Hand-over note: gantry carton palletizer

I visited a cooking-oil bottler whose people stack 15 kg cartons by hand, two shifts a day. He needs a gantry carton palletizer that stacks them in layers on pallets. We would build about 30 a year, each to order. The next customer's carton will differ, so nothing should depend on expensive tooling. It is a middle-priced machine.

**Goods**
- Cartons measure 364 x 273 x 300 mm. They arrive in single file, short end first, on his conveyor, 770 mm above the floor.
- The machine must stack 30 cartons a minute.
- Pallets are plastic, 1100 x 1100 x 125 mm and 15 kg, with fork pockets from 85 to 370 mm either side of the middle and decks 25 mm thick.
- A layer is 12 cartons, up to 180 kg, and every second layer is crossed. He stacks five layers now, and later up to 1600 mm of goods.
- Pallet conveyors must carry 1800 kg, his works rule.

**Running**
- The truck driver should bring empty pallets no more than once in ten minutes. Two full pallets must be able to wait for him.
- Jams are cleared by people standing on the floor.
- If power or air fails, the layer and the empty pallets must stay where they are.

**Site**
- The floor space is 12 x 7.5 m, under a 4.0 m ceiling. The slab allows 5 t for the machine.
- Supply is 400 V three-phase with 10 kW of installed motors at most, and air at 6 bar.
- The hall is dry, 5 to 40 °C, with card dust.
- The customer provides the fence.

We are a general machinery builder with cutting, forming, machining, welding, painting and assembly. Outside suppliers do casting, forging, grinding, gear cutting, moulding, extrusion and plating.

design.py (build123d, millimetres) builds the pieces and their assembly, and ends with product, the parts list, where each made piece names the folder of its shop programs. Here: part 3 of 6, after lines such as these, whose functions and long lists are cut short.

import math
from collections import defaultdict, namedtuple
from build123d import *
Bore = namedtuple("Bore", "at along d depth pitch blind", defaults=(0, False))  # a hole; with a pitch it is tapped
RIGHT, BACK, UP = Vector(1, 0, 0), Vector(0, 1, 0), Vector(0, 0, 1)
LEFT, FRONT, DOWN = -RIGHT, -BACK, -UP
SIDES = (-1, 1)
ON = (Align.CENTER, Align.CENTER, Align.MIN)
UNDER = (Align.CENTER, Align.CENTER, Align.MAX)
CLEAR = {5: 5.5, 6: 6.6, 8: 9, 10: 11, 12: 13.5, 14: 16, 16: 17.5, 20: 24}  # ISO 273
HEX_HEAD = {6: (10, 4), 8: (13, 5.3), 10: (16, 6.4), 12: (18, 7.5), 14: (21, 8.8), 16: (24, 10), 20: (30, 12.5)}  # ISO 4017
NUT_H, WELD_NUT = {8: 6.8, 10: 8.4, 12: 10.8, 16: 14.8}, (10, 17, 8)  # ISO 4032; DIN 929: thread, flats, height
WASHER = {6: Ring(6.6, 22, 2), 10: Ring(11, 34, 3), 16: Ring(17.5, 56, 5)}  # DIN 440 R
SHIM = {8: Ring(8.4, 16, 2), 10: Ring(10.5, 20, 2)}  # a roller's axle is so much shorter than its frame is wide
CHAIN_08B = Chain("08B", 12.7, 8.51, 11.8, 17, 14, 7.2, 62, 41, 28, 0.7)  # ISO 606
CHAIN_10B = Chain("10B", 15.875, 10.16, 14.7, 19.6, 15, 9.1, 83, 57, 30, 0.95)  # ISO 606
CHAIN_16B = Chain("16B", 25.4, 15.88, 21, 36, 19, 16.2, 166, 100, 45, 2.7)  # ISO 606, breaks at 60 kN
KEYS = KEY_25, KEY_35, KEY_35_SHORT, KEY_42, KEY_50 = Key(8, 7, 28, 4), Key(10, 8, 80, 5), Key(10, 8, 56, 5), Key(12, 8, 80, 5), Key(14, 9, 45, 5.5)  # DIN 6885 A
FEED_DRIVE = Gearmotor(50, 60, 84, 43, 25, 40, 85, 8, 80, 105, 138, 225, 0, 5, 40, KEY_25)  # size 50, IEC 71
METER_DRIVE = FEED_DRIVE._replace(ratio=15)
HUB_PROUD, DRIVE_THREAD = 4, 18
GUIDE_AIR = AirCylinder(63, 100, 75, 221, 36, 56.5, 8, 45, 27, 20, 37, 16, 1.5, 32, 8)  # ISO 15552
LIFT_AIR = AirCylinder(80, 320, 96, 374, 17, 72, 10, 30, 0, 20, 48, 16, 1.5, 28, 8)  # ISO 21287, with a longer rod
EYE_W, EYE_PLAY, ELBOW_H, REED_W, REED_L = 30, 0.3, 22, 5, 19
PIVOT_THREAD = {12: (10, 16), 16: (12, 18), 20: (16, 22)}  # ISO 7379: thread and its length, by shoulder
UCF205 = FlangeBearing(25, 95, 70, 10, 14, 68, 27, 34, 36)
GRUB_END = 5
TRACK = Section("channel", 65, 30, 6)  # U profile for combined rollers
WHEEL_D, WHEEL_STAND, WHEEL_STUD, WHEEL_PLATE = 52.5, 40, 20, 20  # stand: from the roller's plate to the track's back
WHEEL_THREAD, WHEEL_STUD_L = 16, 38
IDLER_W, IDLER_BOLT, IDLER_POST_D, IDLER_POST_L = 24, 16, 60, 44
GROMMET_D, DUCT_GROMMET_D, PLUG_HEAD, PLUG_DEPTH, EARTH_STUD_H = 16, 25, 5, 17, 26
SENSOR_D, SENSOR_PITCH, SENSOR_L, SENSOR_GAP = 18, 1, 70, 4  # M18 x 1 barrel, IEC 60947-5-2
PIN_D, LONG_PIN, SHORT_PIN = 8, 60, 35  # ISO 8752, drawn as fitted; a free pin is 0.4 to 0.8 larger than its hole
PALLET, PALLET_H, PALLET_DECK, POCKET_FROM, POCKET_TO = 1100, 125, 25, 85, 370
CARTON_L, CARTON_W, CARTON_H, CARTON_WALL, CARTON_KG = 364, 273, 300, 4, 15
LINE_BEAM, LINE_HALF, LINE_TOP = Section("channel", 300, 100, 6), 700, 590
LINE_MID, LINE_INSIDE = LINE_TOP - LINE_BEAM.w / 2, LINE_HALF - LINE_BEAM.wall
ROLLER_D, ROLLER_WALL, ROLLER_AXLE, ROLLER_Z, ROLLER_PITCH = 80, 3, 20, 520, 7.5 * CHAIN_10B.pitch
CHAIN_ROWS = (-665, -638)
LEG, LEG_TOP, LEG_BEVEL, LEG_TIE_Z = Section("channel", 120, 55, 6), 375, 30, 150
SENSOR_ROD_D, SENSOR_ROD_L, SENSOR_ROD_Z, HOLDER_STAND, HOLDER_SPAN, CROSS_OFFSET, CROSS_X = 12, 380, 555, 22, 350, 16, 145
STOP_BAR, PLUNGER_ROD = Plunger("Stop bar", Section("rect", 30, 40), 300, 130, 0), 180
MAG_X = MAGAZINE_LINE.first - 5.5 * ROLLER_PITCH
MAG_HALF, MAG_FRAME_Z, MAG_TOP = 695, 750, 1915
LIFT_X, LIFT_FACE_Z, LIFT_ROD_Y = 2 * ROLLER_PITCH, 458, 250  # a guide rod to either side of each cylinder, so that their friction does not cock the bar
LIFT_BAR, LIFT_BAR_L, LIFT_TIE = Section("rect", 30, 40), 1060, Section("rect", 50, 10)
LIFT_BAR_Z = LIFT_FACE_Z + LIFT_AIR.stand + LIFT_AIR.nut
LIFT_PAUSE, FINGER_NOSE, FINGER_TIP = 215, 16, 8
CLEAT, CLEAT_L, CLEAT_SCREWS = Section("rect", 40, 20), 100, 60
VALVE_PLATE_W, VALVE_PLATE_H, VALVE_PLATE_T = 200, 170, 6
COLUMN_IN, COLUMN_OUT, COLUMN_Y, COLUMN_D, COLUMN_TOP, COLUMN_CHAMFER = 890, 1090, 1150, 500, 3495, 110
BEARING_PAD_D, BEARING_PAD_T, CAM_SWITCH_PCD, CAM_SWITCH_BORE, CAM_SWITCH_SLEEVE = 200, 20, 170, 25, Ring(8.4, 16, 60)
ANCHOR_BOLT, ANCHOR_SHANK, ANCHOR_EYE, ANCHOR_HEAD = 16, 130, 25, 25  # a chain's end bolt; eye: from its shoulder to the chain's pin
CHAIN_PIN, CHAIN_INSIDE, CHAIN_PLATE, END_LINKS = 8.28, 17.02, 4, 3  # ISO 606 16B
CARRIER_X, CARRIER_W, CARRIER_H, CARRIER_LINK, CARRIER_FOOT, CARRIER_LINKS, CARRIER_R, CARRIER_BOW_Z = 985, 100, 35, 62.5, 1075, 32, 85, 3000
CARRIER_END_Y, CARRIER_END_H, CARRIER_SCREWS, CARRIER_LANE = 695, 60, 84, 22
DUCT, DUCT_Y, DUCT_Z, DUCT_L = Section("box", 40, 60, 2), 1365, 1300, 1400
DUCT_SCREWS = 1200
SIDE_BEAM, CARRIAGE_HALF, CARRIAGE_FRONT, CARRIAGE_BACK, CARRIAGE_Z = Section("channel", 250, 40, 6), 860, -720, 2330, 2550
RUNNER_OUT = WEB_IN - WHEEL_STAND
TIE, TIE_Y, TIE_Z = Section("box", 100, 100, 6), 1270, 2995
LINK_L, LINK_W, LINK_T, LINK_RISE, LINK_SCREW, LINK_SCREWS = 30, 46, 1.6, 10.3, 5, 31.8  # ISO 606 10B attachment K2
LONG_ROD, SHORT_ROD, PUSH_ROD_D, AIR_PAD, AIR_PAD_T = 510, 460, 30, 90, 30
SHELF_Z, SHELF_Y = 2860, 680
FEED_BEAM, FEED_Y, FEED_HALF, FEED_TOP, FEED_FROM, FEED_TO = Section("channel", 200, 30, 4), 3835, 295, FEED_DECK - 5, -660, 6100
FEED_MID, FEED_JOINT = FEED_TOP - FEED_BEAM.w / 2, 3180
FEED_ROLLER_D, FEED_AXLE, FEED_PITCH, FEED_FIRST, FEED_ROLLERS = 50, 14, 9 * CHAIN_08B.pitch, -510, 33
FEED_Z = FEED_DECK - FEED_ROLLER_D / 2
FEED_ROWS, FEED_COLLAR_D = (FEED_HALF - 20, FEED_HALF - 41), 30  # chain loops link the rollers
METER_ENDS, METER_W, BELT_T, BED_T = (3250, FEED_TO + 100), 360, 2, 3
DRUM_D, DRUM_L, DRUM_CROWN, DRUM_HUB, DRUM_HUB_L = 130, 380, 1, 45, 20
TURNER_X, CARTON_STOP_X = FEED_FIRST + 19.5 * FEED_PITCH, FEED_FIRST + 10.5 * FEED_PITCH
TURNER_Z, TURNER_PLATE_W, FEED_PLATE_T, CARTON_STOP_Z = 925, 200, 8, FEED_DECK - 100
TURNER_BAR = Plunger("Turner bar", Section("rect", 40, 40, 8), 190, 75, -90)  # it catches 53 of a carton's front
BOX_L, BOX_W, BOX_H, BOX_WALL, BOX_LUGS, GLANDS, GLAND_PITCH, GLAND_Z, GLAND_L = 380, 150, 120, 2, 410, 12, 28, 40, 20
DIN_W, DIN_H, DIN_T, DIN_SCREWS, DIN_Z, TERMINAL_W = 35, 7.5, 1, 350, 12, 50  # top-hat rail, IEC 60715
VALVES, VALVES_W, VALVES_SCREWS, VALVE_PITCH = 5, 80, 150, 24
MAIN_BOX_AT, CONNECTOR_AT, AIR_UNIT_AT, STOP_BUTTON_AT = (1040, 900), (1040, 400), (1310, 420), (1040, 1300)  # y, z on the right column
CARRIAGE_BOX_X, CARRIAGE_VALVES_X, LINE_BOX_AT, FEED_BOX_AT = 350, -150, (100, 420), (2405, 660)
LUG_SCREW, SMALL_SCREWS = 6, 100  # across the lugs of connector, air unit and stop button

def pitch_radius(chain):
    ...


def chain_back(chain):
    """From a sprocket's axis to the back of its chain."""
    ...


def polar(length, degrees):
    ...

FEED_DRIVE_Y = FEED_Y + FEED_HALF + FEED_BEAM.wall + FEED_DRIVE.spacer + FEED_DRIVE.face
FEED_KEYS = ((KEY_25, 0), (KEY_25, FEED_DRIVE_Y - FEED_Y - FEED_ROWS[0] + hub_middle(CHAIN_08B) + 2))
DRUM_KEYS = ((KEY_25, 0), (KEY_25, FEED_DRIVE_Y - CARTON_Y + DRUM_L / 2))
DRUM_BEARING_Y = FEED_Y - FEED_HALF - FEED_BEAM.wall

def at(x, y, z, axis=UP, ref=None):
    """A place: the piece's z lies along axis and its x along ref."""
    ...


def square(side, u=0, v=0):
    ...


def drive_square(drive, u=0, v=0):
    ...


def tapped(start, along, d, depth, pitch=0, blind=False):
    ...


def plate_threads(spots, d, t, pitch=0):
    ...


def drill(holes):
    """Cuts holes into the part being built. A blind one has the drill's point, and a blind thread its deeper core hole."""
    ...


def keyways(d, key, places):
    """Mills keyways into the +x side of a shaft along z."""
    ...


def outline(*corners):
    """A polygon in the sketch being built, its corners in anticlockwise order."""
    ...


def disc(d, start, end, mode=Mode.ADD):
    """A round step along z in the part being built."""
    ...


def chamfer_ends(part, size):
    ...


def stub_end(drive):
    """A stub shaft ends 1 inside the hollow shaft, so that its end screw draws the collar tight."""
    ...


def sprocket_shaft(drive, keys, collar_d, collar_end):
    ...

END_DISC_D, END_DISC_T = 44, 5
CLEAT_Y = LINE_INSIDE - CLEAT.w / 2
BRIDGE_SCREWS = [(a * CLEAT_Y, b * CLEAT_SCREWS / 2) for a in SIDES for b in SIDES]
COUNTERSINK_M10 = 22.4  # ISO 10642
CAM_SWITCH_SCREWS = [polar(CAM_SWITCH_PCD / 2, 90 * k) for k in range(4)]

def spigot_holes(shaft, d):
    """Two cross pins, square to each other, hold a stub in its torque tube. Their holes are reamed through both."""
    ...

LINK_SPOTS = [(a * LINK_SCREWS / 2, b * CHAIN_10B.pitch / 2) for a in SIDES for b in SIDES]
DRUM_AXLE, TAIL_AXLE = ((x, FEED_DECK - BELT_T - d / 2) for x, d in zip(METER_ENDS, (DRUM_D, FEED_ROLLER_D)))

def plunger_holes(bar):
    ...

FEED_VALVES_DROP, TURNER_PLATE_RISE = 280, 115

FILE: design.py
TURNER_PLATE_HOLES = plunger_holes(TURNER_BAR) + plate_threads([(s * VALVES_SCREWS / 2, -FEED_VALVES_DROP) for s in SIDES], LUG_SCREW, FEED_PLATE_T)


def make_turner_plate():
    with BuildPart() as plate:
        with BuildSketch():
            with Locations((0, TURNER_PLATE_RISE)):
                RectangleRounded(TURNER_PLATE_W, TURNER_Z + TURNER_PLATE_RISE + 10 - FEED_TOP + FEED_BEAM.w, 8, align=(Align.CENTER, Align.MAX))
            with Locations((0, FEED_Z - TURNER_Z)):
                SlotOverall(FEED_PITCH + 28, 28, mode=Mode.SUBTRACT)  # a way to two axle screws
        extrude(amount=FEED_PLATE_T)
        drill(TURNER_PLATE_HOLES)
    return plate.part


def make_carton_stop_plate():
    with BuildPart() as plate:
        Box(AIR_PAD, 2 * FEED_HALF, FEED_PLATE_T, align=ON)
        drill(plunger_holes(STOP_BAR))
    return plate.part


BOX_STRAP_HOLES = plate_threads([(0, FEED_BOX_AT[1] - FEED_MID)], LUG_SCREW, FEED_PLATE_T)


def make_box_strap():
    with BuildPart() as strap:
        Box(30, FEED_BEAM.w, FEED_PLATE_T, align=ON)
        drill(BOX_STRAP_HOLES)
    return strap.part


def make_infeed_drive_shaft():
    return sprocket_shaft(FEED_DRIVE, FEED_KEYS, FEED_COLLAR_D, FEED_DRIVE_Y - FEED_Y - FEED_ROWS[0] - CHAIN_08B.tooth / 2)


def make_drum_shaft():
    with BuildPart() as shaft:
        disc(METER_DRIVE.bore, stub_end(METER_DRIVE), FEED_DRIVE_Y - DRUM_BEARING_Y + UCF205.length + 2)
        keyways(METER_DRIVE.bore, METER_DRIVE.key, [z for _, z in DRUM_KEYS])
    return shaft.part


# ---- Bought: fasteners
def make_bolt(d, length):
    flats, height = HEX_HEAD[d]
    with BuildPart() as bolt:
        with BuildSketch():
            RegularPolygon(flats / 2, 6, major_radius=False)
        extrude(amount=height)
        disc(d, -length, 0)
    return bolt.part


def hex_socket(flats, top, depth):
    with BuildSketch(Plane.XY.offset(top)) as socket:
        RegularPolygon(flats / 2, 6, major_radius=False)
    extrude(socket.sketch, -depth, mode=Mode.SUBTRACT)


def make_button_screw():
    with BuildPart() as screw:
        Cone(5.25, 3, 3.3, align=ON)
        disc(6, -10, 0)
        hex_socket(4, 3.3, 2)
    return screw.part


def make_link_screw():
    with BuildPart() as screw:
        disc(8.5, 0, LINK_SCREW)
        disc(LINK_SCREW, -12, 0)
        hex_socket(4, LINK_SCREW, 2.5)
    return screw.part


def make_countersunk_screw():
    with BuildPart() as screw:
        Cone(5, COUNTERSINK_M10 / 2, COUNTERSINK_M10 / 2 - 5, align=UNDER)
        disc(10, -55, 0)
        hex_socket(6, 0, 4)
    return screw.part


def make_set_screw(d, length):
    with BuildPart() as screw:
        disc(d, -length, 0)
        hex_socket(d / 2, 0, d / 2)
    return screw.part


def make_nut(d, flats, height):
    with BuildPart() as nut:
        with BuildSketch():
            RegularPolygon(flats / 2, 6, major_radius=False)
        extrude(amount=height)
        Hole(d / 2)
    return nut.part


def make_lock_nut(d):
    return make_nut(d, HEX_HEAD[d][0], NUT_H[d])


def make_ring(bore, d, length):
    with BuildPart() as ring:
        disc(d, 0, length)
        Hole(bore / 2)
    return ring.part


def make_spring_pin(d, length):
    with BuildPart() as pin:
        Cylinder(d / 2, length)
        Hole(0.3 * d)
    return pin.part


def make_key(key):
    with BuildPart() as part:
        with BuildSketch(Plane.YZ):
            SlotOverall(key.length, key.w, rotation=90)
        extrude(amount=key.h)
    return part.part


def make_pivot_screw(d):
    thread, length = PIVOT_THREAD[d]
    with BuildPart() as screw:
        disc(1.5 * d, 0, 0.7 * d)
        disc(d - 0.04, -EYE_W, 0)
        disc(thread, -EYE_W - length, -EYE_W)
        hex_socket(d / 2, 0.7 * d, d / 3)
    return screw.part


# ---- Bought: chains, sprockets, rollers and bearings
def teeth(chain):
    with BuildSketch() as sketch:
        Circle(chain.tip / 2)
        with PolarLocations(pitch_radius(chain) + 0.15 * chain.roller, chain.teeth):
            Circle(0.65 * chain.roller, mode=Mode.SUBTRACT)
    return sketch.sketch


def keyed_bore(d, key):
    Hole(d / 2)
    Box(d / 2 + key.h - key.depth + 0.3, key.w, 1000, align=(Align.MIN, Align.CENTER, Align.CENTER), mode=Mode.SUBTRACT)


def sprocket_thread(chain, bore):
    return tapped((0, chain.hub / 2, chain.hub_length / 2 + 2), FRONT, 8, (chain.hub - bore) / 2 + 1)


def make_sprocket(chain, bore, key):
    with BuildPart() as sprocket:
        extrude(teeth(chain), chain.tooth / 2, both=True)
        disc(chain.hub, 0, chain.hub_length - chain.tooth / 2)
        keyed_bore(bore, key)
        drill([sprocket_thread(chain, bore)])
    return sprocket.part


def make_idler_sprocket(chain, bolt):
    with BuildPart() as sprocket:
        extrude(teeth(chain), chain.tooth / 2, both=True)
        Hole(bolt * 0.8 + 0.03)
        Cylinder(bolt + 0.03, chain.tooth / 2 + 0.1, mode=Mode.SUBTRACT)  # the ball track
    return sprocket.part


def make_idler_bearing(chain, bolt, width):
    with BuildPart() as ring:
        Cylinder(bolt * 0.8, width)
        Cylinder(bolt, chain.tooth / 2)  # the balls
        Hole(bolt / 2 + 0.1)
    return ring.part


def loop(centres, inner, outer):
    """The sketch of a closed band round two or three equal wheels; two lie on the x axis."""
    with BuildSketch() as band:
        for radius, mode in ((outer, Mode.ADD), (inner, Mode.SUBTRACT)):
            if len(centres) == 2:
                SlotCenterPoint((centres[1][0] / 2, 0), centres[1], 2 * radius, mode=mode)
            else:
                add(offset(Polygon(*centres, align=None, mode=Mode.PRIVATE), radius, mode=Mode.PRIVATE), mode=mode)
    return band.sketch


def make_chain(chain, *centres):
    # A roller chain as the band that its links sweep
    centres = ((0, 0), *centres)
    with BuildPart() as band:
        extrude(loop(centres, chain_back(chain) - chain.height, chain_back(chain)), chain.width / 2, both=True)
        with Locations(*centres):
            Cylinder(chain.tip / 2 + 0.1, chain.tooth + 0.5, mode=Mode.SUBTRACT)
    return band.part


def make_attachment_link():
    """The outer link that closes a 10B chain. Its lugs bear on z = 0, and the chain runs along y."""
    inside = CHAIN_10B.width + 0.1
    with BuildPart() as link:
        Box(inside + 2 * LINK_T, LINK_L, LINK_RISE + CHAIN_10B.height / 2, align=UNDER)
        Box(inside, LINK_L, 2 * CHAIN_10B.tip, mode=Mode.SUBTRACT)
        Box(LINK_W, LINK_L, LINK_T, align=UNDER)
        drill([Bore((u, v, 0), DOWN, CLEAR[LINK_SCREW], LINK_T) for u, v in LINK_SPOTS])
    return link.part


def make_chain_end_bolt():
    """Its origin is in its eye, which lies along x."""
    with BuildPart() as bolt:
        with BuildSketch(Plane.YZ):
            Circle(CHAIN_16B.height / 2)
            Rectangle(CHAIN_16B.height, ANCHOR_EYE, align=(Align.CENTER, Align.MAX))
            Circle(CHAIN_PIN / 2 + 0.03, mode=Mode.SUBTRACT)
        extrude(amount=ANCHOR_HEAD / 2, both=True)
        disc(ANCHOR_BOLT, -ANCHOR_EYE - ANCHOR_SHANK, -ANCHOR_EYE)
    return bolt.part


def make_hoist_chain_end():
    """The connecting link, whose lower pin lies on x, and the links next to it."""
    pitch = CHAIN_16B.pitch
    with BuildPart() as links:
        for k in range(END_LINKS + 1):
            with Locations(at(0, 0, k * pitch, RIGHT)):
                Cylinder(CHAIN_PIN / 2, CHAIN_16B.width)
                if k:
                    Cylinder(CHAIN_16B.roller / 2, CHAIN_INSIDE)
        for k in range(END_LINKS):
            inside = CHAIN_INSIDE if k % 2 else ANCHOR_HEAD + 0.4
            with BuildSketch(Plane.YZ.offset(inside / 2), Plane.YZ.offset(-inside / 2 - CHAIN_PLATE)), Locations((0, (k + 0.5) * pitch)):
                SlotCenterToCenter(pitch, CHAIN_16B.height, rotation=90)
            extrude(amount=CHAIN_PLATE)
    return links.part


def make_metering_belt():
    """Its origin is on the drum's axis."""
    # A plain band, without its lacing
    tail = Vector(TAIL_AXLE) - Vector(DRUM_AXLE)
    under = Vector(polar(1, 2 * math.degrees(math.atan2(tail.Y, tail.X)) - 90))
    with BuildPart() as belt:
        with BuildSketch():
            for t, mode in ((BELT_T, Mode.ADD), (0, Mode.SUBTRACT)):
                large, small = DRUM_D / 2 + t, FEED_ROLLER_D / 2 + t
                with BuildLine():
                    ThreePointArc(BACK * large, LEFT * large, under * large)
                    Line(under * large, tail + under * small)
                    ThreePointArc(tail + under * small, tail + RIGHT * small, tail + BACK * small)
                    Line(tail + BACK * small, BACK * large)
                make_face(mode=mode)
        extrude(amount=METER_W / 2, both=True)
    return belt.part


DRUM_THREAD = tapped((0, DRUM_HUB / 2, (DRUM_L + DRUM_HUB_L) / 2), FRONT, 8, (DRUM_HUB - METER_DRIVE.bore) / 2 + 1)

def make_belt_drum():
    """Its outer quarters taper, which keeps the belt in the middle."""
    rim, half = DRUM_D / 2, DRUM_L / 2
    with BuildPart() as drum:
        with BuildSketch(Plane.XZ):
            outline((0, -half), (rim - DRUM_CROWN, -half), (rim, -half / 2), (rim, half / 2), (rim - DRUM_CROWN, half), (0, half))
        revolve(axis=Axis.Z)
        disc(DRUM_D - 16, DRUM_HUB_L - half, half - DRUM_HUB_L, Mode.SUBTRACT)
        disc(DRUM_HUB, half, half + DRUM_HUB_L)
        keyed_bore(METER_DRIVE.bore, METER_DRIVE.key)
        drill([DRUM_THREAD])
    return drum.part


PALLET_AXLE_ENDS, CARTON_AXLE_ENDS = (-LINE_INSIDE, LINE_INSIDE - SHIM[10].t), (SHIM[8].t - FEED_HALF, FEED_HALF)  # they seat on the side of their chains


def axle_threads(ends, d):
    return [tapped((0, 0, z), DOWN * s, d, 2.5 * d) for s, z in zip(SIDES, ends)]


def roller_bearings(half, d, width, play=0, mode=Mode.ADD):
    with Locations(*[(0, 0, s * (half - 30)) for s in SIDES]):
        Cylinder((d + play) / 2, width + 2 * play, mode=mode)


def make_pallet_roller():
    start, end = CHAIN_ROWS[1] + 20, LINE_INSIDE - 8
    with BuildPart() as roller:
        disc(ROLLER_D, start, end)
        disc(ROLLER_D - 2 * ROLLER_WALL, start + 10, end - 35, Mode.SUBTRACT)
        disc(CHAIN_10B.hub, -end, start)
        for z in CHAIN_ROWS:
            extrude(teeth(CHAIN_10B).moved(Pos(0, 0, z)), CHAIN_10B.tooth / 2, both=True)
        Hole(ROLLER_AXLE / 2 + 1)
        roller_bearings(LINE_INSIDE, 47, 14, 0.1, Mode.SUBTRACT)  # 6204
    return roller.part


def make_pallet_roller_axle():
    with BuildPart() as axle:
        disc(ROLLER_AXLE, *PALLET_AXLE_ENDS)
        roller_bearings(LINE_INSIDE, 47, 14)
        drill(axle_threads(PALLET_AXLE_ENDS, 10))
    return axle.part


def feed_roller(wall, rows):
    end = FEED_HALF - 6
    head = min(rows) - 13 if rows else end
    with BuildPart() as roller:
        disc(FEED_ROLLER_D, -end, head)
        disc(FEED_ROLLER_D - 2 * wall, 40 - end, head - 40, Mode.SUBTRACT)
        disc(CHAIN_08B.hub, head - 10, end)
        for z in rows:
            extrude(teeth(CHAIN_08B).moved(Pos(0, 0, z)), CHAIN_08B.tooth / 2, both=True)
        Hole(FEED_AXLE / 2 + 1)
        roller_bearings(FEED_HALF, 32, 9, 0.1, Mode.SUBTRACT)  # 6002
    return roller.part


def make_carton_roller():
    return feed_roller(1.5, FEED_ROWS)


def make_tail_roller():
    return feed_roller(3, ())


def make_carton_roller_axle():
    with BuildPart() as axle:
        disc(FEED_AXLE, *CARTON_AXLE_ENDS)
        roller_bearings(FEED_HALF, 32, 9)
        drill(axle_threads(CARTON_AXLE_ENDS, 8))
    return axle.part


def make_track_roller_stud():
    with BuildPart() as stud:
        with BuildSketch():
            RegularPolygon(18, 6, major_radius=False)
        extrude(amount=8)
        disc(WHEEL_STUD - 0.02, 2 - WHEEL_PLATE, 0)
        disc(WHEEL_THREAD, -WHEEL_STUD_L, 0)
        disc(30, 8, 30)
        disc(38, 14, 26)  # the radial rollers
        with Locations((0, 0, WHEEL_STAND - TRACK.wall - 0.2 - 8)):
            Cylinder(8, 10, rotation=(90, 0, 0))  # the side roller, which runs on the track's web
    return stud.part


def make_track_roller():
    with BuildPart() as ring:
        disc(WHEEL_D, 10, 30)
        chamfer_ends(ring, 1.5)
        Hole(15.05)
        disc(38.1, 13.95, 26.05, Mode.SUBTRACT)
    return ring.part


def make_flange_bearing(unit):
    with BuildPart() as housing:
        with BuildSketch():
            RectangleRounded(unit.side, unit.side, (unit.side - unit.square) / 2)
            with Locations(*square(unit.square)):
                Circle(unit.screw / 2 + 1, mode=Mode.SUBTRACT)
        extrude(amount=unit.flange)
        Cone(unit.hub / 2 + 3, unit.hub / 2 - 3, unit.height, align=ON)
        Hole(unit.ring / 2 + 0.05)
        disc(unit.ring + 10.1, 9.95, unit.height - 4.95, Mode.SUBTRACT)  # the ball track
        with Locations(at(0, 0, unit.flange + 6, BACK)):
            disc(7, unit.hub / 2 - 5, unit.hub / 2 + 8)  # grease nipple
    return housing.part


def grub_thread(unit):
    return tapped((0, unit.ring / 2, unit.length - GRUB_END), FRONT, 6, (unit.ring - unit.bore) / 2 + 1)


def make_flange_bearing_ring(unit):
    with BuildPart() as ring:
        disc(unit.ring, 2, unit.length)
        disc(unit.ring + 10, 10, unit.height - 5)  # the balls
        Hole(unit.bore / 2)
        drill([grub_thread(unit)])
    return ring.part


def make_buffer(size):
    with BuildPart() as buffer:
        disc(size.d, 0, size.h)
        disc(size.stud, -size.length, 0)
    return buffer.part


# ---- Bought: worm gearmotors. The hollow shaft lies on z, the worm and the motor along +x, at y = centres.
def worm_axis(drive):
    return at(0, drive.centres, 0, RIGHT, BACK)


def worm_d(drive):
    return round(0.45 * drive.centres)


def wheel_d(drive):
    return 2 * drive.centres - worm_d(drive) - 1


def stator_end(drive):
    return drive.neck + drive.motor_length - round(0.4 * drive.motor_d)


def gearbox_threads(drive):
    return [tapped((u, v, s * drive.face), DOWN * s, drive.screw, DRIVE_THREAD) for u, v in drive_square(drive) for s in SIDES]


def brake_d(drive):
    return round(0.72 * drive.motor_d)


ROTOR_SHAFT, SEAL_W, SEAL_RIM, BRAKE_L, ENCODER_D = 16, 10, 10, 52, 58


def make_gearbox(drive):
    height, recess = drive.half + drive.top, 12
    with BuildPart() as case:
        with BuildSketch():
            with Locations((0, (drive.top - drive.half) / 2)):
                RectangleRounded(2 * drive.half, height, 12)
                with GridLocations(1.4 * drive.half, height - 0.5 * drive.half, 2, 2):
                    Circle(drive.screw / 2 + 1, mode=Mode.SUBTRACT)
        extrude(amount=drive.face, both=True)
        with BuildSketch(Plane.XY.offset(drive.face - recess), Plane.XY.offset(-drive.face)):  # pockets between rim, ribs and bearing cover
            with Locations((0, (drive.top - drive.half) / 2)):
                RectangleRounded(2 * drive.half - 20, height - 20, 6)
            Circle(drive.pcd / 2 + 12, mode=Mode.SUBTRACT)
            Rectangle(8, 2 * height, mode=Mode.SUBTRACT)
            Rectangle(2 * height, 8, mode=Mode.SUBTRACT)
        extrude(amount=recess, mode=Mode.SUBTRACT)
        with BuildSketch(Plane.XY.offset(drive.face), Plane.XY.offset(-drive.face)):  # the seam round each bearing cover's spigot
            Circle(drive.pcd / 2 - drive.screw)
            Circle(drive.pcd / 2 - drive.screw - 3, mode=Mode.SUBTRACT)
        extrude(amount=3, both=True, mode=Mode.SUBTRACT)
        with BuildSketch(Plane.YZ.offset(-drive.half)):
            RegularPolygon(0.11 * drive.centres, 6)  # oil plug
        extrude(amount=-6)
        with Locations((-drive.half, 0.36 * drive.centres, 0)):
            Box(2, 0.36 * drive.centres, 1.2 * drive.face)  # rating plate
        with Locations(worm_axis(drive)):
            disc(0.85 * drive.centres, -drive.half - 6, drive.neck)  # the worm's end cover and neck
            disc(drive.flange, drive.neck - 12, drive.neck)
            disc(worm_d(drive) + 6, -0.6 * drive.half - 0.1, 0.6 * drive.half + 0.1, Mode.SUBTRACT)
            disc(ROTOR_SHAFT + 0.1, 4 - drive.half, drive.neck, Mode.SUBTRACT)
        Cylinder(wheel_d(drive) / 2 + 3, 0.6 * drive.face + 0.2, mode=Mode.SUBTRACT)
        Hole(drive.hub / 2 + 0.05)
        for z in (-drive.face, drive.face - SEAL_W):
            disc(drive.hub + 2 * SEAL_RIM, z, z + SEAL_W, Mode.SUBTRACT)
        drill(gearbox_threads(drive))
    return case.part


def make_worm_wheel(drive):
    with BuildPart() as wheel:
        Cylinder(drive.hub / 2, 2 * (drive.face + HUB_PROUD))
        Cylinder(wheel_d(drive) / 2, 0.6 * drive.face)
        keyed_bore(drive.bore, drive.key)
    return wheel.part


def make_gearbox_seal(drive):
    """A radial lip seal, DIN 3760. Its lip is drawn free, smaller than the hub that it runs on."""
    hub = drive.hub / 2
    with BuildPart() as seal:
        with BuildSketch(Plane.XZ):
            outline((hub + 1, 0), (hub + SEAL_RIM, 0), (hub + SEAL_RIM, SEAL_W - 2), (hub + 2, SEAL_W - 2), (hub - 1.2, 2.5), (hub - 1.2, 1.5))
        revolve(axis=Axis.Z)
    return seal.part


def motor_gland(drive):
    """The mouth of the gland on the terminal box; it points along +x."""
    return drive.neck + 130, drive.centres + drive.motor_d / 2 + 18, 0


def make_motor(drive):
    end, gland = stator_end(drive), motor_gland(drive)
    with BuildPart() as motor:
        with BuildSketch(Plane(worm_axis(drive)).offset(drive.neck + 40)):
            Circle(0.43 * drive.motor_d)
            with PolarLocations(0.45 * drive.motor_d, 24):
                Rectangle(0.1 * drive.motor_d, 4)  # cooling fins
        extrude(amount=end - drive.neck - 40)
        with Locations((drive.neck + 70, gland[1] + 20, 0)):
            Box(90, 60, 90, align=(Align.CENTER, Align.MAX, Align.CENTER))  # terminal box
        with Locations(at(*gland, RIGHT)):
            disc(24, -16, 0)
        with Locations(worm_axis(drive)):
            disc(drive.flange, drive.neck, drive.neck + 12)
            disc(0.62 * drive.flange, drive.neck, drive.neck + 40)
            with PolarLocations(0.41 * drive.flange, 4, 45):
                disc(drive.flange / 12, drive.neck + 12, drive.neck + 19)  # flange screws
            disc(0.5 * drive.motor_d + 1, drive.neck + 50, end - 15, Mode.SUBTRACT)
            disc(ROTOR_SHAFT + 0.1, drive.neck, end, Mode.SUBTRACT)
    return motor.part


def make_rotor(drive):
    """The worm, the motor's rotor and its fan."""
    end = stator_end(drive)
    fan = end + drive.brake + 25
    with BuildPart() as rotor:
        with Locations(worm_axis(drive)):
            disc(ROTOR_SHAFT, 5 - drive.half, fan + 10)
            disc(worm_d(drive), -0.6 * drive.half, 0.6 * drive.half)
            disc(0.5 * drive.motor_d, drive.neck + 55, end - 20)
            with Locations((0, 0, fan)), PolarLocations(0, 3):
                Box(0.75 * drive.motor_d, 3, 20)
    return rotor.part


def cowl_leads(drive):
    """Where the leads of brake and encoder end; they leave through the cowl along +y."""
    return [(stator_end(drive) + x, drive.centres + math.sqrt(d ** 2 / 4 - z ** 2), z) for x, d, z in ((BRAKE_L / 2, brake_d(drive), 28), (BRAKE_L + 16, ENCODER_D, -16))]


def make_fan_cowl(drive):
    start, end = stator_end(drive), drive.neck + drive.motor_length + drive.brake
    with BuildPart() as cowl:
        with Locations(worm_axis(drive)):
            disc(drive.motor_d, start, end)
        fillet(cowl.edges().sort_by(Axis.X)[-1], 18)
        offset(amount=-2, openings=cowl.faces().sort_by(Axis.X)[0])
        with Locations(worm_axis(drive) * Pos(0, 0, end)), PolarLocations(0.22 * drive.motor_d, 12):
            Box(0.24 * drive.motor_d, 6, 6, mode=Mode.SUBTRACT)  # air grille
        if drive.brake:
            drill([Bore(lead, BACK, 10, drive.motor_d) for lead in cowl_leads(drive)])
    return cowl.part


def make_motor_brake(drive):
    with BuildPart() as brake:
        with Locations(worm_axis(drive) * Pos(0, 0, stator_end(drive))):
            disc(brake_d(drive), 0, BRAKE_L)
            disc(ROTOR_SHAFT + 1, 0, BRAKE_L, Mode.SUBTRACT)
    return brake.part


def make_motor_encoder(drive):
    with BuildPart() as encoder:
        with Locations(worm_axis(drive) * Pos(0, 0, stator_end(drive))):
            disc(ENCODER_D, BRAKE_L, drive.brake)
            disc(ROTOR_SHAFT + 1, BRAKE_L, drive.brake, Mode.SUBTRACT)
    return encoder.part


CAM_SWITCH_L, CAM_SWITCH_FLANGE = 155, 8


def make_cam_switch():
    with BuildPart() as case:
        disc(CAM_SWITCH_PCD + 22, 0, CAM_SWITCH_FLANGE)
        disc(100, 0, 30)
        with BuildSketch(Plane.XY.offset(30)):
            RectangleRounded(120, 130, 15)
        extrude(amount=CAM_SWITCH_L - 30)
        disc(40.1, 0, 70.1, Mode.SUBTRACT)
        disc(64, 54.9, 70.1, Mode.SUBTRACT)
        drill([Bore((u, v, 0), UP, CLEAR[8], CAM_SWITCH_FLANGE) for u, v in CAM_SWITCH_SCREWS])
    return case.part


def make_cam_switch_hub():
    with BuildPart() as hub:
        disc(40, 2, 55)
        disc(60, 55, 70)
        keyed_bore(CAM_SWITCH_BORE, KEY_25)
    return hub.part


# ---- Bought: air cylinders. The front face lies on z = 0, the rod points to +z, the ports face +y.
def air_threads(air):
    return [] if air.pin else [tapped((u, v, 0), DOWN, air.screw, 18) for u, v in square(air.square)]


def air_ports(air):
    return [(0, air.side / 2 + ELBOW_H, z) for z in (-air.cap / 2, air.cap / 2 - air.length)]


def pivot_eye(pin, z):
    # The eye, its ball and its two side spacers are drawn as one
    with Locations(at(0, 0, z, RIGHT)):
        Cylinder(pin * 1.25, EYE_W - 2 * EYE_PLAY)
        Cylinder(pin / 2, EYE_W, mode=Mode.SUBTRACT)


def make_air_cylinder(air):
    with BuildPart() as body:
        with BuildSketch(Plane.XY, Plane.XY.offset(air.cap - air.length)):
            RectangleRounded(air.side, air.side, air.side / 10)
        extrude(amount=-air.cap)
        with BuildSketch():
            RectangleRounded(air.side - 4, air.side - 4, air.side / 6)
            with PolarLocations(air.side / 2 - 2, 4):
                Rectangle(6, REED_W, mode=Mode.SUBTRACT)  # slots for the reed switches
        extrude(amount=-air.length)
        disc(air.collar, -air.cap, air.collar_length)
        with Locations(*[at(*port, BACK) for port in air_ports(air)]):
            disc(16, -ELBOW_H, 0)  # flow controls
        disc(air.bore, air.cap - air.length, -air.cap, Mode.SUBTRACT)
        disc(air.rod + 0.1, -air.cap, air.collar_length, Mode.SUBTRACT)
        if air.pin:
            with Locations((0, 0, -air.length)):
                Box(EYE_W - 4, 2 * air.pin, air.tail, align=UNDER)
            pivot_eye(air.pin, -air.length - air.tail)
        else:
            drill(air_threads(air))
    return body.part


def make_piston_rod(air):
    with BuildPart() as rod:
        disc(air.bore - 0.1, air.cap - air.length, -air.cap - air.stroke)
        disc(air.rod, air.cap - air.length, air.stand)
        with BuildSketch(Plane.XY.offset(air.stand)):
            RegularPolygon(0.75 * air.thread, 6, major_radius=False)  # the lock nut that comes with it
        extrude(amount=air.nut)
        if air.pin:
            disc(air.rod + 5, air.stand, air.stand + air.eye - air.rod_pin * 0.75)
            pivot_eye(air.rod_pin, air.stand + air.eye)
        else:
            disc(air.thread, air.stand, air.stand + air.thread_length)
    return rod.part


# ---- Bought: sensors, electrics and air
def make_reed_switch():
    with BuildPart() as switch:
        Box(REED_W, REED_L, REED_W, align=ON)
    return switch.part


def make_earth_stud():
    with BuildPart() as stud:
        disc(20, 0, 10)
        disc(15, 10, 14)  # cable lugs
        with BuildSketch(Plane.XY.offset(14)):
            RegularPolygon(HEX_HEAD[8][0] / 2, 6, major_radius=False)
        extrude(amount=NUT_H[8])
        disc(8, 0, EARTH_STUD_H)
    return stud.part


def make_barrel_sensor(nose):
    """Its lock nut bears on z = 0, and it looks along -z."""
    with BuildPart() as sensor:
        with BuildSketch():
            RegularPolygon(12, 6, major_radius=False)
        extrude(amount=4)
        disc(SENSOR_D, -nose, SENSOR_L - nose - 15)
        disc(12, 0, SENSOR_L - nose)  # M12 plug
    return sensor.part


SWITCH_NOSE, EYE_NOSE = CARRIAGE_HALF - RUNNER_OUT - SENSOR_GAP, 15


def make_rod_holder():
    with BuildPart() as holder:
        Box(24, 30, HOLDER_STAND + 13, align=ON)
        disc(LUG_SCREW, -8, 0)
        with Locations(at(0, 0, HOLDER_STAND, RIGHT)):
            Hole(SENSOR_ROD_D / 2)
    return holder.part


def make_cross_clamp():
    with BuildPart() as clamp:
        with Locations((0, 0, CROSS_OFFSET / 2)):
            Box(26, 26, CROSS_OFFSET + 24)
        with Locations(at(0, 0, 0, RIGHT), at(0, 0, CROSS_OFFSET, BACK)):
            Hole(SENSOR_ROD_D / 2)
    return clamp.part


def make_clamp_on_photo_eye():
    with BuildPart() as eye:
        with Locations((10, 0, 0)):
            Box(44, 30, 24)
        Hole(SENSOR_ROD_D / 2)
        with Locations(at(20, 0, 0, BACK)):
            disc(14, -22, 18)  # plug and lens
    return eye.part


def carrier_section():
    with BuildSketch() as sketch:
        Rectangle(CARRIER_W, CARRIER_H)
        Rectangle(CARRIER_W - 30, CARRIER_H - 10, mode=Mode.SUBTRACT)
    return sketch.sketch


def make_cable_carrier():
    with BuildPart() as run:
        extrude(carrier_section(), CARRIER_LINKS * CARRIER_LINK)
        with Locations(*[(0, 0, (k + 0.5) * CARRIER_LINK) for k in range(CARRIER_LINKS)]):
            Box(CARRIER_W - 30, CARRIER_H, CARRIER_LINK - 22, mode=Mode.SUBTRACT)
        with Locations((0, -CARRIER_H / 2, CARRIER_LINKS * CARRIER_LINK)):
            Box(CARRIER_W - 30, CARRIER_H, 5 * CARRIER_LINK, mode=Mode.SUBTRACT)  # where the bow begins
        with Locations((0, CARRIER_H / 2, 0)):
            Box(CARRIER_W, 3, 35, align=(Align.CENTER, Align.MAX, Align.MAX))
        drill([Bore((s * CARRIER_SCREWS / 2, CARRIER_H / 2, -20), FRONT, CLEAR[6], 3) for s in SIDES])
    return run.part


def make_cable_carrier_bow():
    rise = CARRIER_BOW_Z - SHELF_Z - CARRIER_END_H
    with BuildPart() as bow:
        extrude(carrier_section(), -rise)
        revolve(carrier_section(), Axis((0, CARRIER_R, 0), LEFT), 140)
        with Locations(at(0, CARRIER_R, 0, RIGHT)), PolarLocations(CARRIER_R, 4, 62, 140):
            Box(2 * CARRIER_H, 28, CARRIER_W - 30, mode=Mode.SUBTRACT)
    return bow.part


CARRIER_END_THREADS = [tapped((s * CARRIER_SCREWS / 2, 0, 0), UP, 6, 12) for s in SIDES]


def make_cable_carrier_end():
    with BuildPart() as end:
        extrude(carrier_section(), CARRIER_END_H)
        drill(CARRIER_END_THREADS)
    return end.part


def gland_x(number):
    return (number - (GLANDS - 1) / 2) * GLAND_PITCH


LID_SCREWS = [(a * (BOX_L / 2 - 9), b * (BOX_W / 2 - 9)) for a in SIDES for b in SIDES]
BOX_THREADS = [tapped((u, v, BOX_H), DOWN, 6, 12) for u, v in LID_SCREWS] + [tapped((s * DIN_SCREWS / 2, 0, DIN_Z), DOWN, 6, 11) for s in SIDES]
LUG_T = 6


def mounting_lugs(span):
    """The two screw lugs of a bought unit."""
    with Locations(*[(s * (span / 2 - 5), 0, 0) for s in SIDES]):
        Box(30, 26, LUG_T, align=ON)
    drill([Bore((s * span / 2, 0, 0), UP, CLEAR[LUG_SCREW], LUG_T) for s in SIDES])


def make_terminal_box():
    with BuildPart() as box:
        Box(BOX_L, BOX_W, BOX_H, align=ON)
        offset(amount=-BOX_WALL, openings=box.faces().sort_by(Axis.Z)[-1])
        with Locations(*[(u, v, BOX_H) for u, v in LID_SCREWS]):
            Box(16, 16, 16, align=UNDER)
        with GridLocations(DIN_SCREWS, 0, 2, 1):
            disc(14, 0, DIN_Z)
        with Locations(*[at(gland_x(k), -BOX_W / 2, GLAND_Z, FRONT) for k in range(GLANDS)]):
            disc(24, 0, GLAND_L)
            disc(17, -BOX_WALL, GLAND_L, Mode.SUBTRACT)
        mounting_lugs(BOX_LUGS)
        drill(BOX_THREADS)
    return box.part


def make_terminal_box_lid():
    with BuildPart() as lid:
        Box(BOX_L, BOX_W, BOX_WALL, align=ON)
        with Locations(*LID_SCREWS):
            Hole(CLEAR[6] / 2)
    return lid.part


def make_mounting_rail():
    length = DIN_SCREWS + 16
    with BuildPart() as rail:
        Box(length, 27, DIN_H, align=ON)
        with Locations((0, 0, DIN_H)):
            Box(length, DIN_W, DIN_T, align=UNDER)
            Box(length, 27 - 2 * DIN_T, DIN_H - DIN_T, align=UNDER, mode=Mode.SUBTRACT)
        with GridLocations(DIN_SCREWS, 0, 2, 1):
            Hole(CLEAR[6] / 2)
    return rail.part


def rail_foot(side):
    """The clip of what sits on one half of the rail. Gives its place."""
    spot, length = (side * GLANDS * GLAND_PITCH / 4, 0, DIN_H), GLANDS * GLAND_PITCH / 2 - 4
    with Locations(spot):
        Box(length, TERMINAL_W, 10)
        Box(length, DIN_W, 5, align=UNDER, mode=Mode.SUBTRACT)
    return spot


def make_terminal_strip():
    with BuildPart() as strip:
        with Locations(rail_foot(-1)), GridLocations(6.8, 0, 2 * GLANDS, 1):
            Box(6, TERMINAL_W, 56, align=ON)
    return strip.part


def make_remote_io_module():
    with BuildPart() as module:
        with Locations(rail_foot(1)):
            Box(GLANDS * GLAND_PITCH / 2 - 4, TERMINAL_W, 55, align=ON)
            with GridLocations(GLAND_PITCH - 2, 0, GLANDS // 2, 1):
                Box(20, TERMINAL_W - 14, 68, align=ON)
    return module.part


def make_grommet(hole, panel):
    with BuildPart() as grommet:
        disc(hole, -panel, 0)
        disc(hole + 4, 0, 3)
        with Locations((0, 0, -panel)):
            Cone(hole / 2 - 0.5, hole / 2 + 1.2, 4, align=UNDER)
        Hole(round(0.7 * hole) / 2)
    return grommet.part


def make_tube_plug(section, closed=True):
    """An open one lines the mouth of a cable duct."""
    # Its ribs, 1 proud when free, are drawn as the tube squeezes them
    w, h = section.w - 2 * section.wall, section.h - 2 * section.wall
    with BuildPart() as plug:
        with BuildSketch():
            RectangleRounded(section.w, section.h, 2 * section.wall)
        extrude(amount=PLUG_HEAD)
        with BuildSketch():
            RectangleRounded(w, h, section.wall)
        extrude(amount=-PLUG_DEPTH)
        with BuildSketch(Plane.XY.offset(-PLUG_DEPTH)):
            RectangleRounded(w - 3, h - 3, 1)
        extrude(amount=PLUG_DEPTH + (0 if closed else PLUG_HEAD), mode=Mode.SUBTRACT)
    return plug.part


def valve_x(number):
    return (number - (VALVES - 1) / 2) * VALVE_PITCH


def make_valve_manifold():
    with BuildPart() as manifold:
        Box(VALVES_SCREWS - 26, VALVES_W, 30, align=ON)
        with Locations(*[(valve_x(k), 0, 30) for k in range(VALVES)]):
            Box(VALVE_PITCH - 4, VALVES_W + 20, 32, align=ON)
        mounting_lugs(VALVES_SCREWS)
    return manifold.part


def make_machine_connector():
    with BuildPart() as connector:
        Box(SMALL_SCREWS - 30, 140, 40, align=ON)
        with BuildSketch(Plane.XY.offset(40)):
            RectangleRounded(43, 120, 6)
            RectangleRounded(35, 112, 3, mode=Mode.SUBTRACT)
        extrude(amount=20)
        mounting_lugs(SMALL_SCREWS)
    return connector.part


def make_air_service_unit():
    with BuildPart() as unit:
        Box(SMALL_SCREWS - 30, 60, 80, align=ON)
        with Locations(at(0, 0, 45, BACK)):
            disc(52, -140, -30)  # filter bowl
            disc(40, 30, 85)  # regulator knob
        disc(42, 80, 100)  # gauge
        drill([Bore((15 - SMALL_SCREWS / 2, 0, 45), RIGHT, 21, 14)])  # inlet G1/2
        mounting_lugs(SMALL_SCREWS)
    return unit.part


def make_stop_station():
    with BuildPart() as box:
        with BuildSketch():
            RectangleRounded(68, 68, 6)
        extrude(amount=53)
        mounting_lugs(SMALL_SCREWS)
    return box.part


def make_stop_station_head():
    with BuildPart() as button:
        disc(28, 53, 73)
        disc(40, 73, 88)
        fillet(button.edges().sort_by(Axis.Z)[-1], 6)
    return button.part


# ---- What the machine handles
def make_pallet():
    pocket, middle = POCKET_TO - POCKET_FROM, (POCKET_TO + POCKET_FROM) / 2
    with BuildPart() as pallet:
        with BuildSketch():
            RectangleRounded(PALLET, PALLET, 30)
        extrude(amount=PALLET_H)
        chamfer(pallet.edges().filter_by(Plane.XY), 4)
        with Locations((0, 0, PALLET_H / 2)), PolarLocations(middle, 4):
            Box(pocket, PALLET, PALLET_H - 2 * PALLET_DECK, mode=Mode.SUBTRACT)
        with Locations((0, 0, PALLET_H)), GridLocations(110, 240, 9, 4):
            Box(50, 190, 24, mode=Mode.SUBTRACT)
    return pallet.part


def make_cartons(along, across):
    """Cartons that stand side by side, lengthwise along x."""
    length, width, seam = along * CARTON_L, across * CARTON_W, 8
    with BuildPart() as cartons:
        with GridLocations(CARTON_L, CARTON_W, along, across):
            Box(CARTON_L - seam, CARTON_W - seam, CARTON_H, align=ON)
        chamfer(cartons.edges(), 5)
        with Locations((0, 0, CARTON_H / 2)):
            Box(length - 60, width - 60, CARTON_H / 3)  # they only touch, but are drawn as one piece
            with GridLocations(CARTON_L, CARTON_W, along, across):
                Box(CARTON_L - seam - 2 * CARTON_WALL, CARTON_W - seam - 2 * CARTON_WALL, CARTON_H - 2 * CARTON_WALL, mode=Mode.SUBTRACT)
    return cartons.part


# ---- The layout: each copy's place and body, its joins, and its step in the order of assembly
PLACES, BODIES = defaultdict(list), defaultdict(list, frame=[])
JOINS, JOINTS, COUPLES, LOOPS, STOPS, DRIVES, ORDER, ANCHORED = ([] for _ in range(8))
PLACE, MOTORS, REEDS, EARTH, BUTTONS = {}, {}, {}, {}, {}


def copy(piece, place, body):
    PLACES[piece].append(place)
    name = f"{piece}-{len(PLACES[piece])}"
    BODIES[body].append(name)
    PLACE[name] = place
    return name


def axis_of(place):
    return tuple(round(v, 4) + 0 for v in place.z_axis.direction)


def join(kind, name, *others):
    JOINS.extend([name, other, kind] for other in others)


def joint(kind, name, on, place, axis=None, moves=None, **words):
    JOINTS.append({"name": name, "type": kind, "on": on, "moves": moves or name, "at": place.position, "axis": axis_of(place) if axis is None else axis, **words})


def drive(name, by, rated, peak, speed, brake=False):
    DRIVES.append({"joint": name, "by": by, "rated": rated, "peak": peak, "speed": speed, "brake": brake})


def chained(follows, driver, between, chain, **words):
    COUPLES.append({"follows": follows, "drive": driver, "between": between, "belt": chain, **words})


def degrees_per_mm(radius):
    return round(math.degrees(1 / radius), 4)


def beside(side, x, t, y, z):
    """The place of a plate that is drawn in (y, z), from x to x + t on either side."""
    return at(min(side * x, side * (x + t)), y, z, RIGHT)


def facing(side, x, y, t, z):
    """The place of a plate that is drawn in (outward, z), from y to y + t."""
    return at(x, y + t * (side > 0), z, FRONT * side, RIGHT * side)


class Group:
    """A sub-assembly. Its pieces go on in the order in which they are listed, along their own z unless a way is given."""

    def __init__(self, name, body="frame"):
        self.name, self.body, self.steps = name, body, []

    def step(self, names, way, travel=120, **words):
        self.steps.append({"put": list(names), **({} if "path" in words else {"from": way, "travel": travel}), **words})

    def put(self, piece, places, way=None, travel=120, body=None, **words):
        names, ways = [copy(piece, place, body or self.body) for place in places], defaultdict(list)
        for name in names:
            ways[axis_of(PLACE[name]) if way is None else tuple(way)].append(name)
        for direction, together in ways.items():
            self.step(together, direction, travel, **words)
        return names

    def one(self, piece, place, *how, **words):
        return self.put(piece, [place], *how, **words)[0]

    def fix(self, kind, piece, place, to, *how, **words):
        name = self.one(piece, place, *how, **words)
        join(kind, name, *([to] if isinstance(to, str) else to))
        return name

    def weld(self, *what, **words):
        return self.fix("weld", *what, **words)  # MIG fillets; 309L wire where stainless meets carbon steel

    def unit(self, parts, way, travel=120):
        """A bought unit goes in whole: (piece, place, body) for each of its parts."""
        names = [copy(piece, place, body or self.body) for piece, place, body in parts]
        self.step(names, way, travel)
        return names

    def lay(self, piece, place, body=None):
        """A chain or the metering belt is laid round its wheels and closed there, with a connecting link or a lacing pin."""
        name = copy(piece, place, body or self.body)
        self.steps.append({"put": [name], "in_place": "wound"})
        return name

    def mount(self, group, way=None, travel=300, **words):
        ORDER.append({"group": group.name, "steps": group.steps})
        self.step(["@" + group.name], way, travel, **words)


def pattern(place, spots, z=0):
    return [place * Pos(u, v, z) for u, v in spots]


def fit_gearmotor(group, kind, size, place, shaft, body, axis):
    """A worm gearmotor. shaft: the hollow shaft's place, its z toward the wall. Gives the motor's fixed and moving part."""
    rotor = f"{axis} motor"
    parts = [(f"{kind} gearbox", place, None), (f"{kind} worm wheel", shaft, body), (f"{kind} motor", place, None), (f"{kind} rotor", place, rotor), (f"{kind} fan cowl", place, None)]
    parts += [(f"{kind} gearbox seal", place * at(0, 0, s * (size.face - SEAL_W), UP * s), None) for s in SIDES]
    parts += [(f"{kind} motor {part}", place, None) for part in ("brake", "encoder") if size.brake]
    names = group.unit(parts, -Vector(axis_of(shaft)), 250)
    MOTORS[axis] = size, place
    joint("hinge", body, group.body, shaft, axis_of(place))
    joint("hinge", rotor, group.body, place * worm_axis(size))
    COUPLES.append({"follows": rotor, "drive": body, "ratio": size.ratio, "between": [names[3], names[1]], "unit": True})
    return names[2:4]


def drive_bolts(group, size, shaft, wall, bolt, travel=100):
    group.put(bolt, pattern(shaft, drive_square(size), size.face + size.spacer + wall), travel=travel)


def fit_key(group, d, key, shaft, z, body):
    return group.one(f"Key {key.w}x{key.h}x{key.length}", shaft * Pos(d / 2 - key.depth, 0, z), shaft.x_axis.direction, 20, body)


def fit_keyed_shaft(group, piece, d, keys, place, body, way, travel=300):
    keyed = Group(f"{body} shaft", body)
    shaft = keyed.one(piece, place)
    for key, z in keys:
        fit_key(keyed, d, key, place, z, body)
    group.mount(keyed, way, travel)
    return shaft


def lock_sprocket(group, name, chain, bore, body):
    group.one("Set screw M8x10", PLACE[name] * at(0, bore / 2 + 10, sprocket_thread(chain, bore).at[2], BACK), travel=30, body=body)


def fit_bearing(group, piece, unit, place, bolt, body):
    ring = group.unit([(piece, place, None), (f"{piece} ring", place, body)], axis_of(place))[1]
    group.put(bolt, pattern(place, square(unit.square), unit.flange), travel=50)
    return ring


def lock_bearing(group, ring, unit, body):
    group.one("Set screw M6x6", PLACE[ring] * at(0, unit.bore / 2 + 6, unit.length - GRUB_END, BACK), travel=30, body=body)


def fit_stub_end(group, size, shaft, body):
    end = shaft * at(0, 0, -size.face - HUB_PROUD, DOWN)
    group.one("Shaft end disc", end, body=body)
    group.one("Thread lock bolt M10x25", end * Pos(0, 0, END_DISC_T), body=body)


def fit_track_roller(group, place):
    """The stud is held by its hexagon, with the side roller square to the track, while its nut is tightened."""
    name = f"track roller {len(PLACES['Track roller']) + 1}"
    group.unit([("Track roller stud", place, None), ("Track roller", place, name)], axis_of(place), 50)
    group.one(f"Lock nut M{WHEEL_THREAD}", place * at(0, 0, -WHEEL_PLATE, DOWN), travel=30)
    joint("hinge", name, group.body, place * Pos(0, 0, 20))


def fit_idler(group, place, body):
    sprocket = group.unit([("Idler sprocket", place, body), ("Idler bearing", place, None)], axis_of(place))[0]
    group.one("Thread lock bolt M16x45", place * Pos(0, 0, IDLER_W / 2))
    joint("hinge", body, group.body, place, RIGHT)
    return sprocket


def fit_swing_cylinder(group, kind, air, tail, pin, across, lever):
    """A cylinder on two shoulder screws, from a lug to the crank of the body named lever."""
    way = (pin - tail).normalized()
    place = at(*(pin - way * (air.stand + air.eye)), way, -across)
    barrel, rod = f"{lever} cylinder", f"{lever} piston"
    names = group.unit([(f"{kind} cylinder", place, barrel), (f"{kind} piston rod", place, rod)], across)
    for spot, d, body in ((tail, air.pin, None), (pin, air.rod_pin, lever)):
        group.one(f"Shoulder screw {d}x{EYE_W}", at(*(spot + across * EYE_W / 2), across), body=body)
    joint("hinge", barrel, group.body, at(*tail, across))
    joint("slide", rod, barrel, place, range=[0, air.stroke])
    LOOPS.append({"between": [rod, lever], "at": pin, "axis": across})
    return names


def fit_pin(group, place, shaft, body, length=LONG_PIN):
    return group.fix("press", f"Spring pin {PIN_D}x{length}", place, shaft, travel=length + 5, body=body)


def fit_end_bolt(group, eye, top, bottom):
    """A hoist chain's end bolt, through a block that reaches from top to bottom. Where it stands clear, a nut above the block sets its height."""
    x, y, z = eye.position
    bolt = Group(f"chain end bolt {len(PLACES['Chain end bolt']) + 1}", group.body)
    name = bolt.one("Chain end bolt", eye)
    if z - ANCHOR_EYE > top + NUT_H[ANCHOR_BOLT]:
        bolt.one(f"Lock nut M{ANCHOR_BOLT}", at(x, y, top), DOWN)
    group.mount(bolt, UP, 150)
    for k in range(2):
        group.one(f"Lock nut M{ANCHOR_BOLT}", at(x, y, bottom - k * NUT_H[ANCHOR_BOLT], DOWN), travel=60)
    return name


def fit_reed_switches(group, cylinder, air, *strokes, **words):
    """They report the piston at the strokes given."""
    floor, home = air.side / 2 - REED_W, -(air.length + air.stroke) / 2
    REEDS[cylinder] = [group.fix("clamp", "Reed switch", PLACE[cylinder] * at(0, floor, home + stroke, BACK), cylinder, travel=15, **words) for stroke in strokes]


def weld_earth_stud(group, frame, place, to):
    EARTH[frame] = PLACE[group.weld("Earth stud", place, to)] * Pos(0, 0, EARTH_STUD_H)


def fit_take_up(group, post, place, wall, bolt, length):
    """An idler's post, clamped to the inside of a wall by a bolt through a slot."""
    outside = place * at(0, 0, -wall, DOWN)
    group.one(post, place)
    group.one(f"Large washer M{bolt}", outside)
    group.one(f"Thread lock bolt M{bolt}x{length}", outside * Pos(0, 0, WASHER[bolt].t))


def plug_ends(group, piece, tube, start, end):
    for z, way in ((start, DOWN), (end, UP)):
        group.fix("press", piece, PLACE[tube] * at(0, 0, z, way), tube, travel=25)


def fit_duct(group, piece, place, length):
    lined = Group(piece.lower())
    duct = lined.one(piece, place)
    plug_ends(lined, "Column duct grommet", duct, -length / 2, length / 2)
    group.mount(lined, RIGHT, 120)
    group.put("Button screw M6x10", [place * at(DUCT.wall - DUCT.w / 2, 0, s * DUCT_SCREWS / 2, RIGHT) for s in SIDES])
    return duct


def fit_cross_shaft(group, sockets, shaft, kind, stubs, place, body):
    """The stubs go in from outside, through the sprockets, and are pinned in the tube with their keys in line."""
    for s, word, stub, socket in zip(SIDES, ("left", "right"), stubs, sockets):
        keyed, seat = Group(f"{body} {word} stub", body), place * at(0, 0, s * shaft.seat, DOWN * s)
        name = keyed.one(f"{kind} {word} stub", seat)
        fit_key(keyed, shaft.d, shaft.key, seat, 0, body)
        for z in stub.keys:
            fit_key(keyed, stub.tip, stub.key, seat, z, body)
        group.mount(keyed, RIGHT * s, 600)
        for hole in spigot_holes(shaft, 0):
            fit_pin(group, seat * at(*hole.at, -hole.along), [name, socket], body, shaft.tube.w)


def sleeve_name(sleeve):
    return f"Spacer sleeve {sleeve.d}x{sleeve.t}"


def bolt_plastic(group, d, length, sleeve, places):
    """Steel sleeves take the bolts' preload, so that the plastic doesn't creep. Washers cover wide holes."""
    group.put(sleeve_name(sleeve), [place * Pos(0, 0, -sleeve.t) for place in places])
    if d in WASHER:
        group.put(f"Large washer M{d}", places)
        places = [place * Pos(0, 0, WASHER[d].t) for place in places]
    group.put(f"Thread lock bolt M{d}x{length}", places)


def fit_on_lugs(group, piece, place, span, *parts):
    group.unit([(name, place, None) for name in (piece, *parts)], axis_of(place))
    group.put("Thread lock bolt M6x12", pattern(place, [(s * span / 2, 0) for s in SIDES], LUG_T))
    return place


def fit_stop_station(group, where, place):
    BUTTONS[where] = fit_on_lugs(group, "Stop station", place, SMALL_SCREWS, "Stop station head") * at(0, -34, GLAND_Z - 4, FRONT)


def weld_plunger_housings(group, bar, face, wall):
    """face: the side of the wall on which the bar lies."""
    return [group.weld("Rod housing", face * at(0, s * bar.rods, 0, DOWN), wall) for s in SIDES]


def fit_plunger(group, name, bar, housings, place, bolt, grip, **words):
    """Two bushed rods take the blows on the bar, and keep them off the piston rod."""
    for housing in housings:
        group.fix("press", "Rod bush", PLACE[housing], housing)
    turned, seat = place * Rot(0, 0, bar.turn), GUIDE_AIR.stand + GUIDE_AIR.nut
    cylinder = group.unit([("Guide cylinder", turned, None), ("Guide piston rod", turned, name)], -Vector(axis_of(place)))
    group.put(bolt, pattern(place, square(GUIDE_AIR.square), grip), **words)
    group.one(bar.piece, place * at(0, 0, seat + bar.section.h / 2, FRONT), axis_of(place), body=name)
    group.put("Stop guide rod", [place * at(0, s * bar.rods, seat, DOWN) for s in SIDES], body=name)
    group.put("Countersunk screw M10x55", [place * Pos(0, s * bar.rods, seat + bar.section.h) for s in SIDES], body=name)
    joint("slide", name, "frame", place, range=[0, GUIDE_AIR.stroke])
    drive(name, cylinder, 1310, 1870, 300)
    return cylinder[0]


def fit_terminal_box(group, place):
    fit_on_lugs(group, "Terminal box", place, BOX_LUGS)
    rail = group.one("Mounting rail", place * Pos(0, 0, DIN_Z), travel=150)
    group.put("Button screw M6x10", pattern(place, [(s * DIN_SCREWS / 2, 0) for s in SIDES], DIN_Z + DIN_T), travel=150)
    for piece in ("Terminal strip", "Remote IO module"):
        group.fix("clamp", piece, PLACE[rail], rail, travel=150)
    group.one("Terminal box lid", place * Pos(0, 0, BOX_H))
    group.put("Button screw M6x10", pattern(place, LID_SCREWS, BOX_H + BOX_WALL))
    return place


MAIN_BOX = at(COLUMN_OUT, *MAIN_BOX_AT, RIGHT, UP)
CARRIAGE_BOX = at(CARRIAGE_BOX_X, TIE_Y, TIE_Z + TIE.h / 2)
LINE_BOX = at(LINE_BOX_AT[0], LINE_HALF, LINE_BOX_AT[1], BACK, LEFT)
FEED_PLATE_Y = FEED_Y + FEED_HALF + FEED_BEAM.h + FEED_PLATE_T
FEED_BOX = at(FEED_BOX_AT[0], FEED_PLATE_Y, FEED_BOX_AT[1], BACK, LEFT)
CARRIAGE_VALVES = at(CARRIAGE_VALVES_X, TIE_Y, TIE_Z + TIE.h / 2, UP, LEFT)
VALVE_PLATE = at(MAG_X + MAG_HALF - VALVE_PLATE_W / 2, LINE_HALF, MAG_FRAME_Z + 10 + VALVE_PLATE_H / 2, BACK, LEFT)
MAGAZINE_VALVES = VALVE_PLATE * Pos(0, 25, VALVE_PLATE_T)
FEED_VALVES = at(TURNER_X, FEED_PLATE_Y, TURNER_Z - FEED_VALVES_DROP, BACK, LEFT)

def fit_lift_bridges(group, beams):
    """They are bolted, so that a lift cylinder can be taken out upward with its bridge."""
    middles, top = (MAG_X - LIFT_X, MAG_X + LIFT_X), LIFT_FACE_Z + LEG.wall
    for x in middles:
        for s, beam in zip(SIDES, beams):
            group.weld("Bridge cleat", at(x, s * CLEAT_Y, LIFT_FACE_Z - CLEAT.h), beam, FRONT * s)
    for x, word in zip(middles, ("left", "right")):
        bridge = Group(f"{word} lift bridge")
        channel = bridge.one("Lift bridge", at(x, 0, top, BACK))
        housings = [bridge.weld("Rod housing", at(x, s * LIFT_ROD_Y, top + 6, DOWN), channel, UP) for s in SIDES]
        for housing in housings:
            bridge.fix("press", "Rod bush", PLACE[housing], housing, UP)
        group.mount(bridge, path=[UP * 60, RIGHT * 1200])
        group.put("Thread lock bolt M10x20", [at(x + u, y, top) for y, u in BRIDGE_SCREWS], travel=30)


def rolled_back(x):
    """The two rollers beside x, which are pushed apart for the spanner before they are screwed."""
    offsets = {name: spot.position.X - x for name, spot in PLACE.items() if name.startswith("Pallet roller")}
    return {name: RIGHT * math.copysign(32, offset_x) for name, offset_x in offsets.items() if abs(offset_x) < ROLLER_PITCH}


def fit_pallet_lift(group):
    body = "lift"
    for x in (MAG_X - LIFT_X, MAG_X + LIFT_X):
        place = at(x, 0, LIFT_FACE_Z)
        cylinder = group.unit([("Lift cylinder", place, None), ("Lift piston rod", place, body)], DOWN, 200)
        group.put("Thread lock bolt M10x20", pattern(place, square(LIFT_AIR.square), LEG.wall), aside=rolled_back(x))
        strokes = (0, LIFT_PAUSE, LIFT_AIR.stroke) if x < MAG_X else (LIFT_PAUSE,)
        fit_reed_switches(group, cylinder[0], LIFT_AIR, *strokes, path=[BACK * 60, DOWN * 80])
        group.one("Lift bar", at(x, 0, LIFT_BAR_Z + LIFT_BAR.h / 2, FRONT), UP, body=body)
        group.put("Short guide rod", [at(x, s * LIFT_ROD_Y, LIFT_BAR_Z, DOWN) for s in SIDES], body=body)
        group.put("Countersunk screw M10x55", [at(x, s * LIFT_ROD_Y, LIFT_BAR_Z + LIFT_BAR.h) for s in SIDES], body=body)
    foot = LIFT_BAR_Z - SHORT_ROD
    group.put("Lift tie", [at(MAG_X, s * LIFT_ROD_Y, foot - LIFT_TIE.h / 2, RIGHT) for s in SIDES], DOWN, 30, body)
    group.put("Thread lock bolt M10x25", [at(MAG_X + a * LIFT_X, b * LIFT_ROD_Y, foot - LIFT_TIE.h, DOWN) for a in SIDES for b in SIDES], travel=30, body=body)
    joint("slide", "magazine lift", "frame", place, moves=body, range=[0, LIFT_AIR.stroke])
    drive("magazine lift", cylinder, 4200, 6030, 100)  # the force of both cylinders, which share one valve; one of them is named
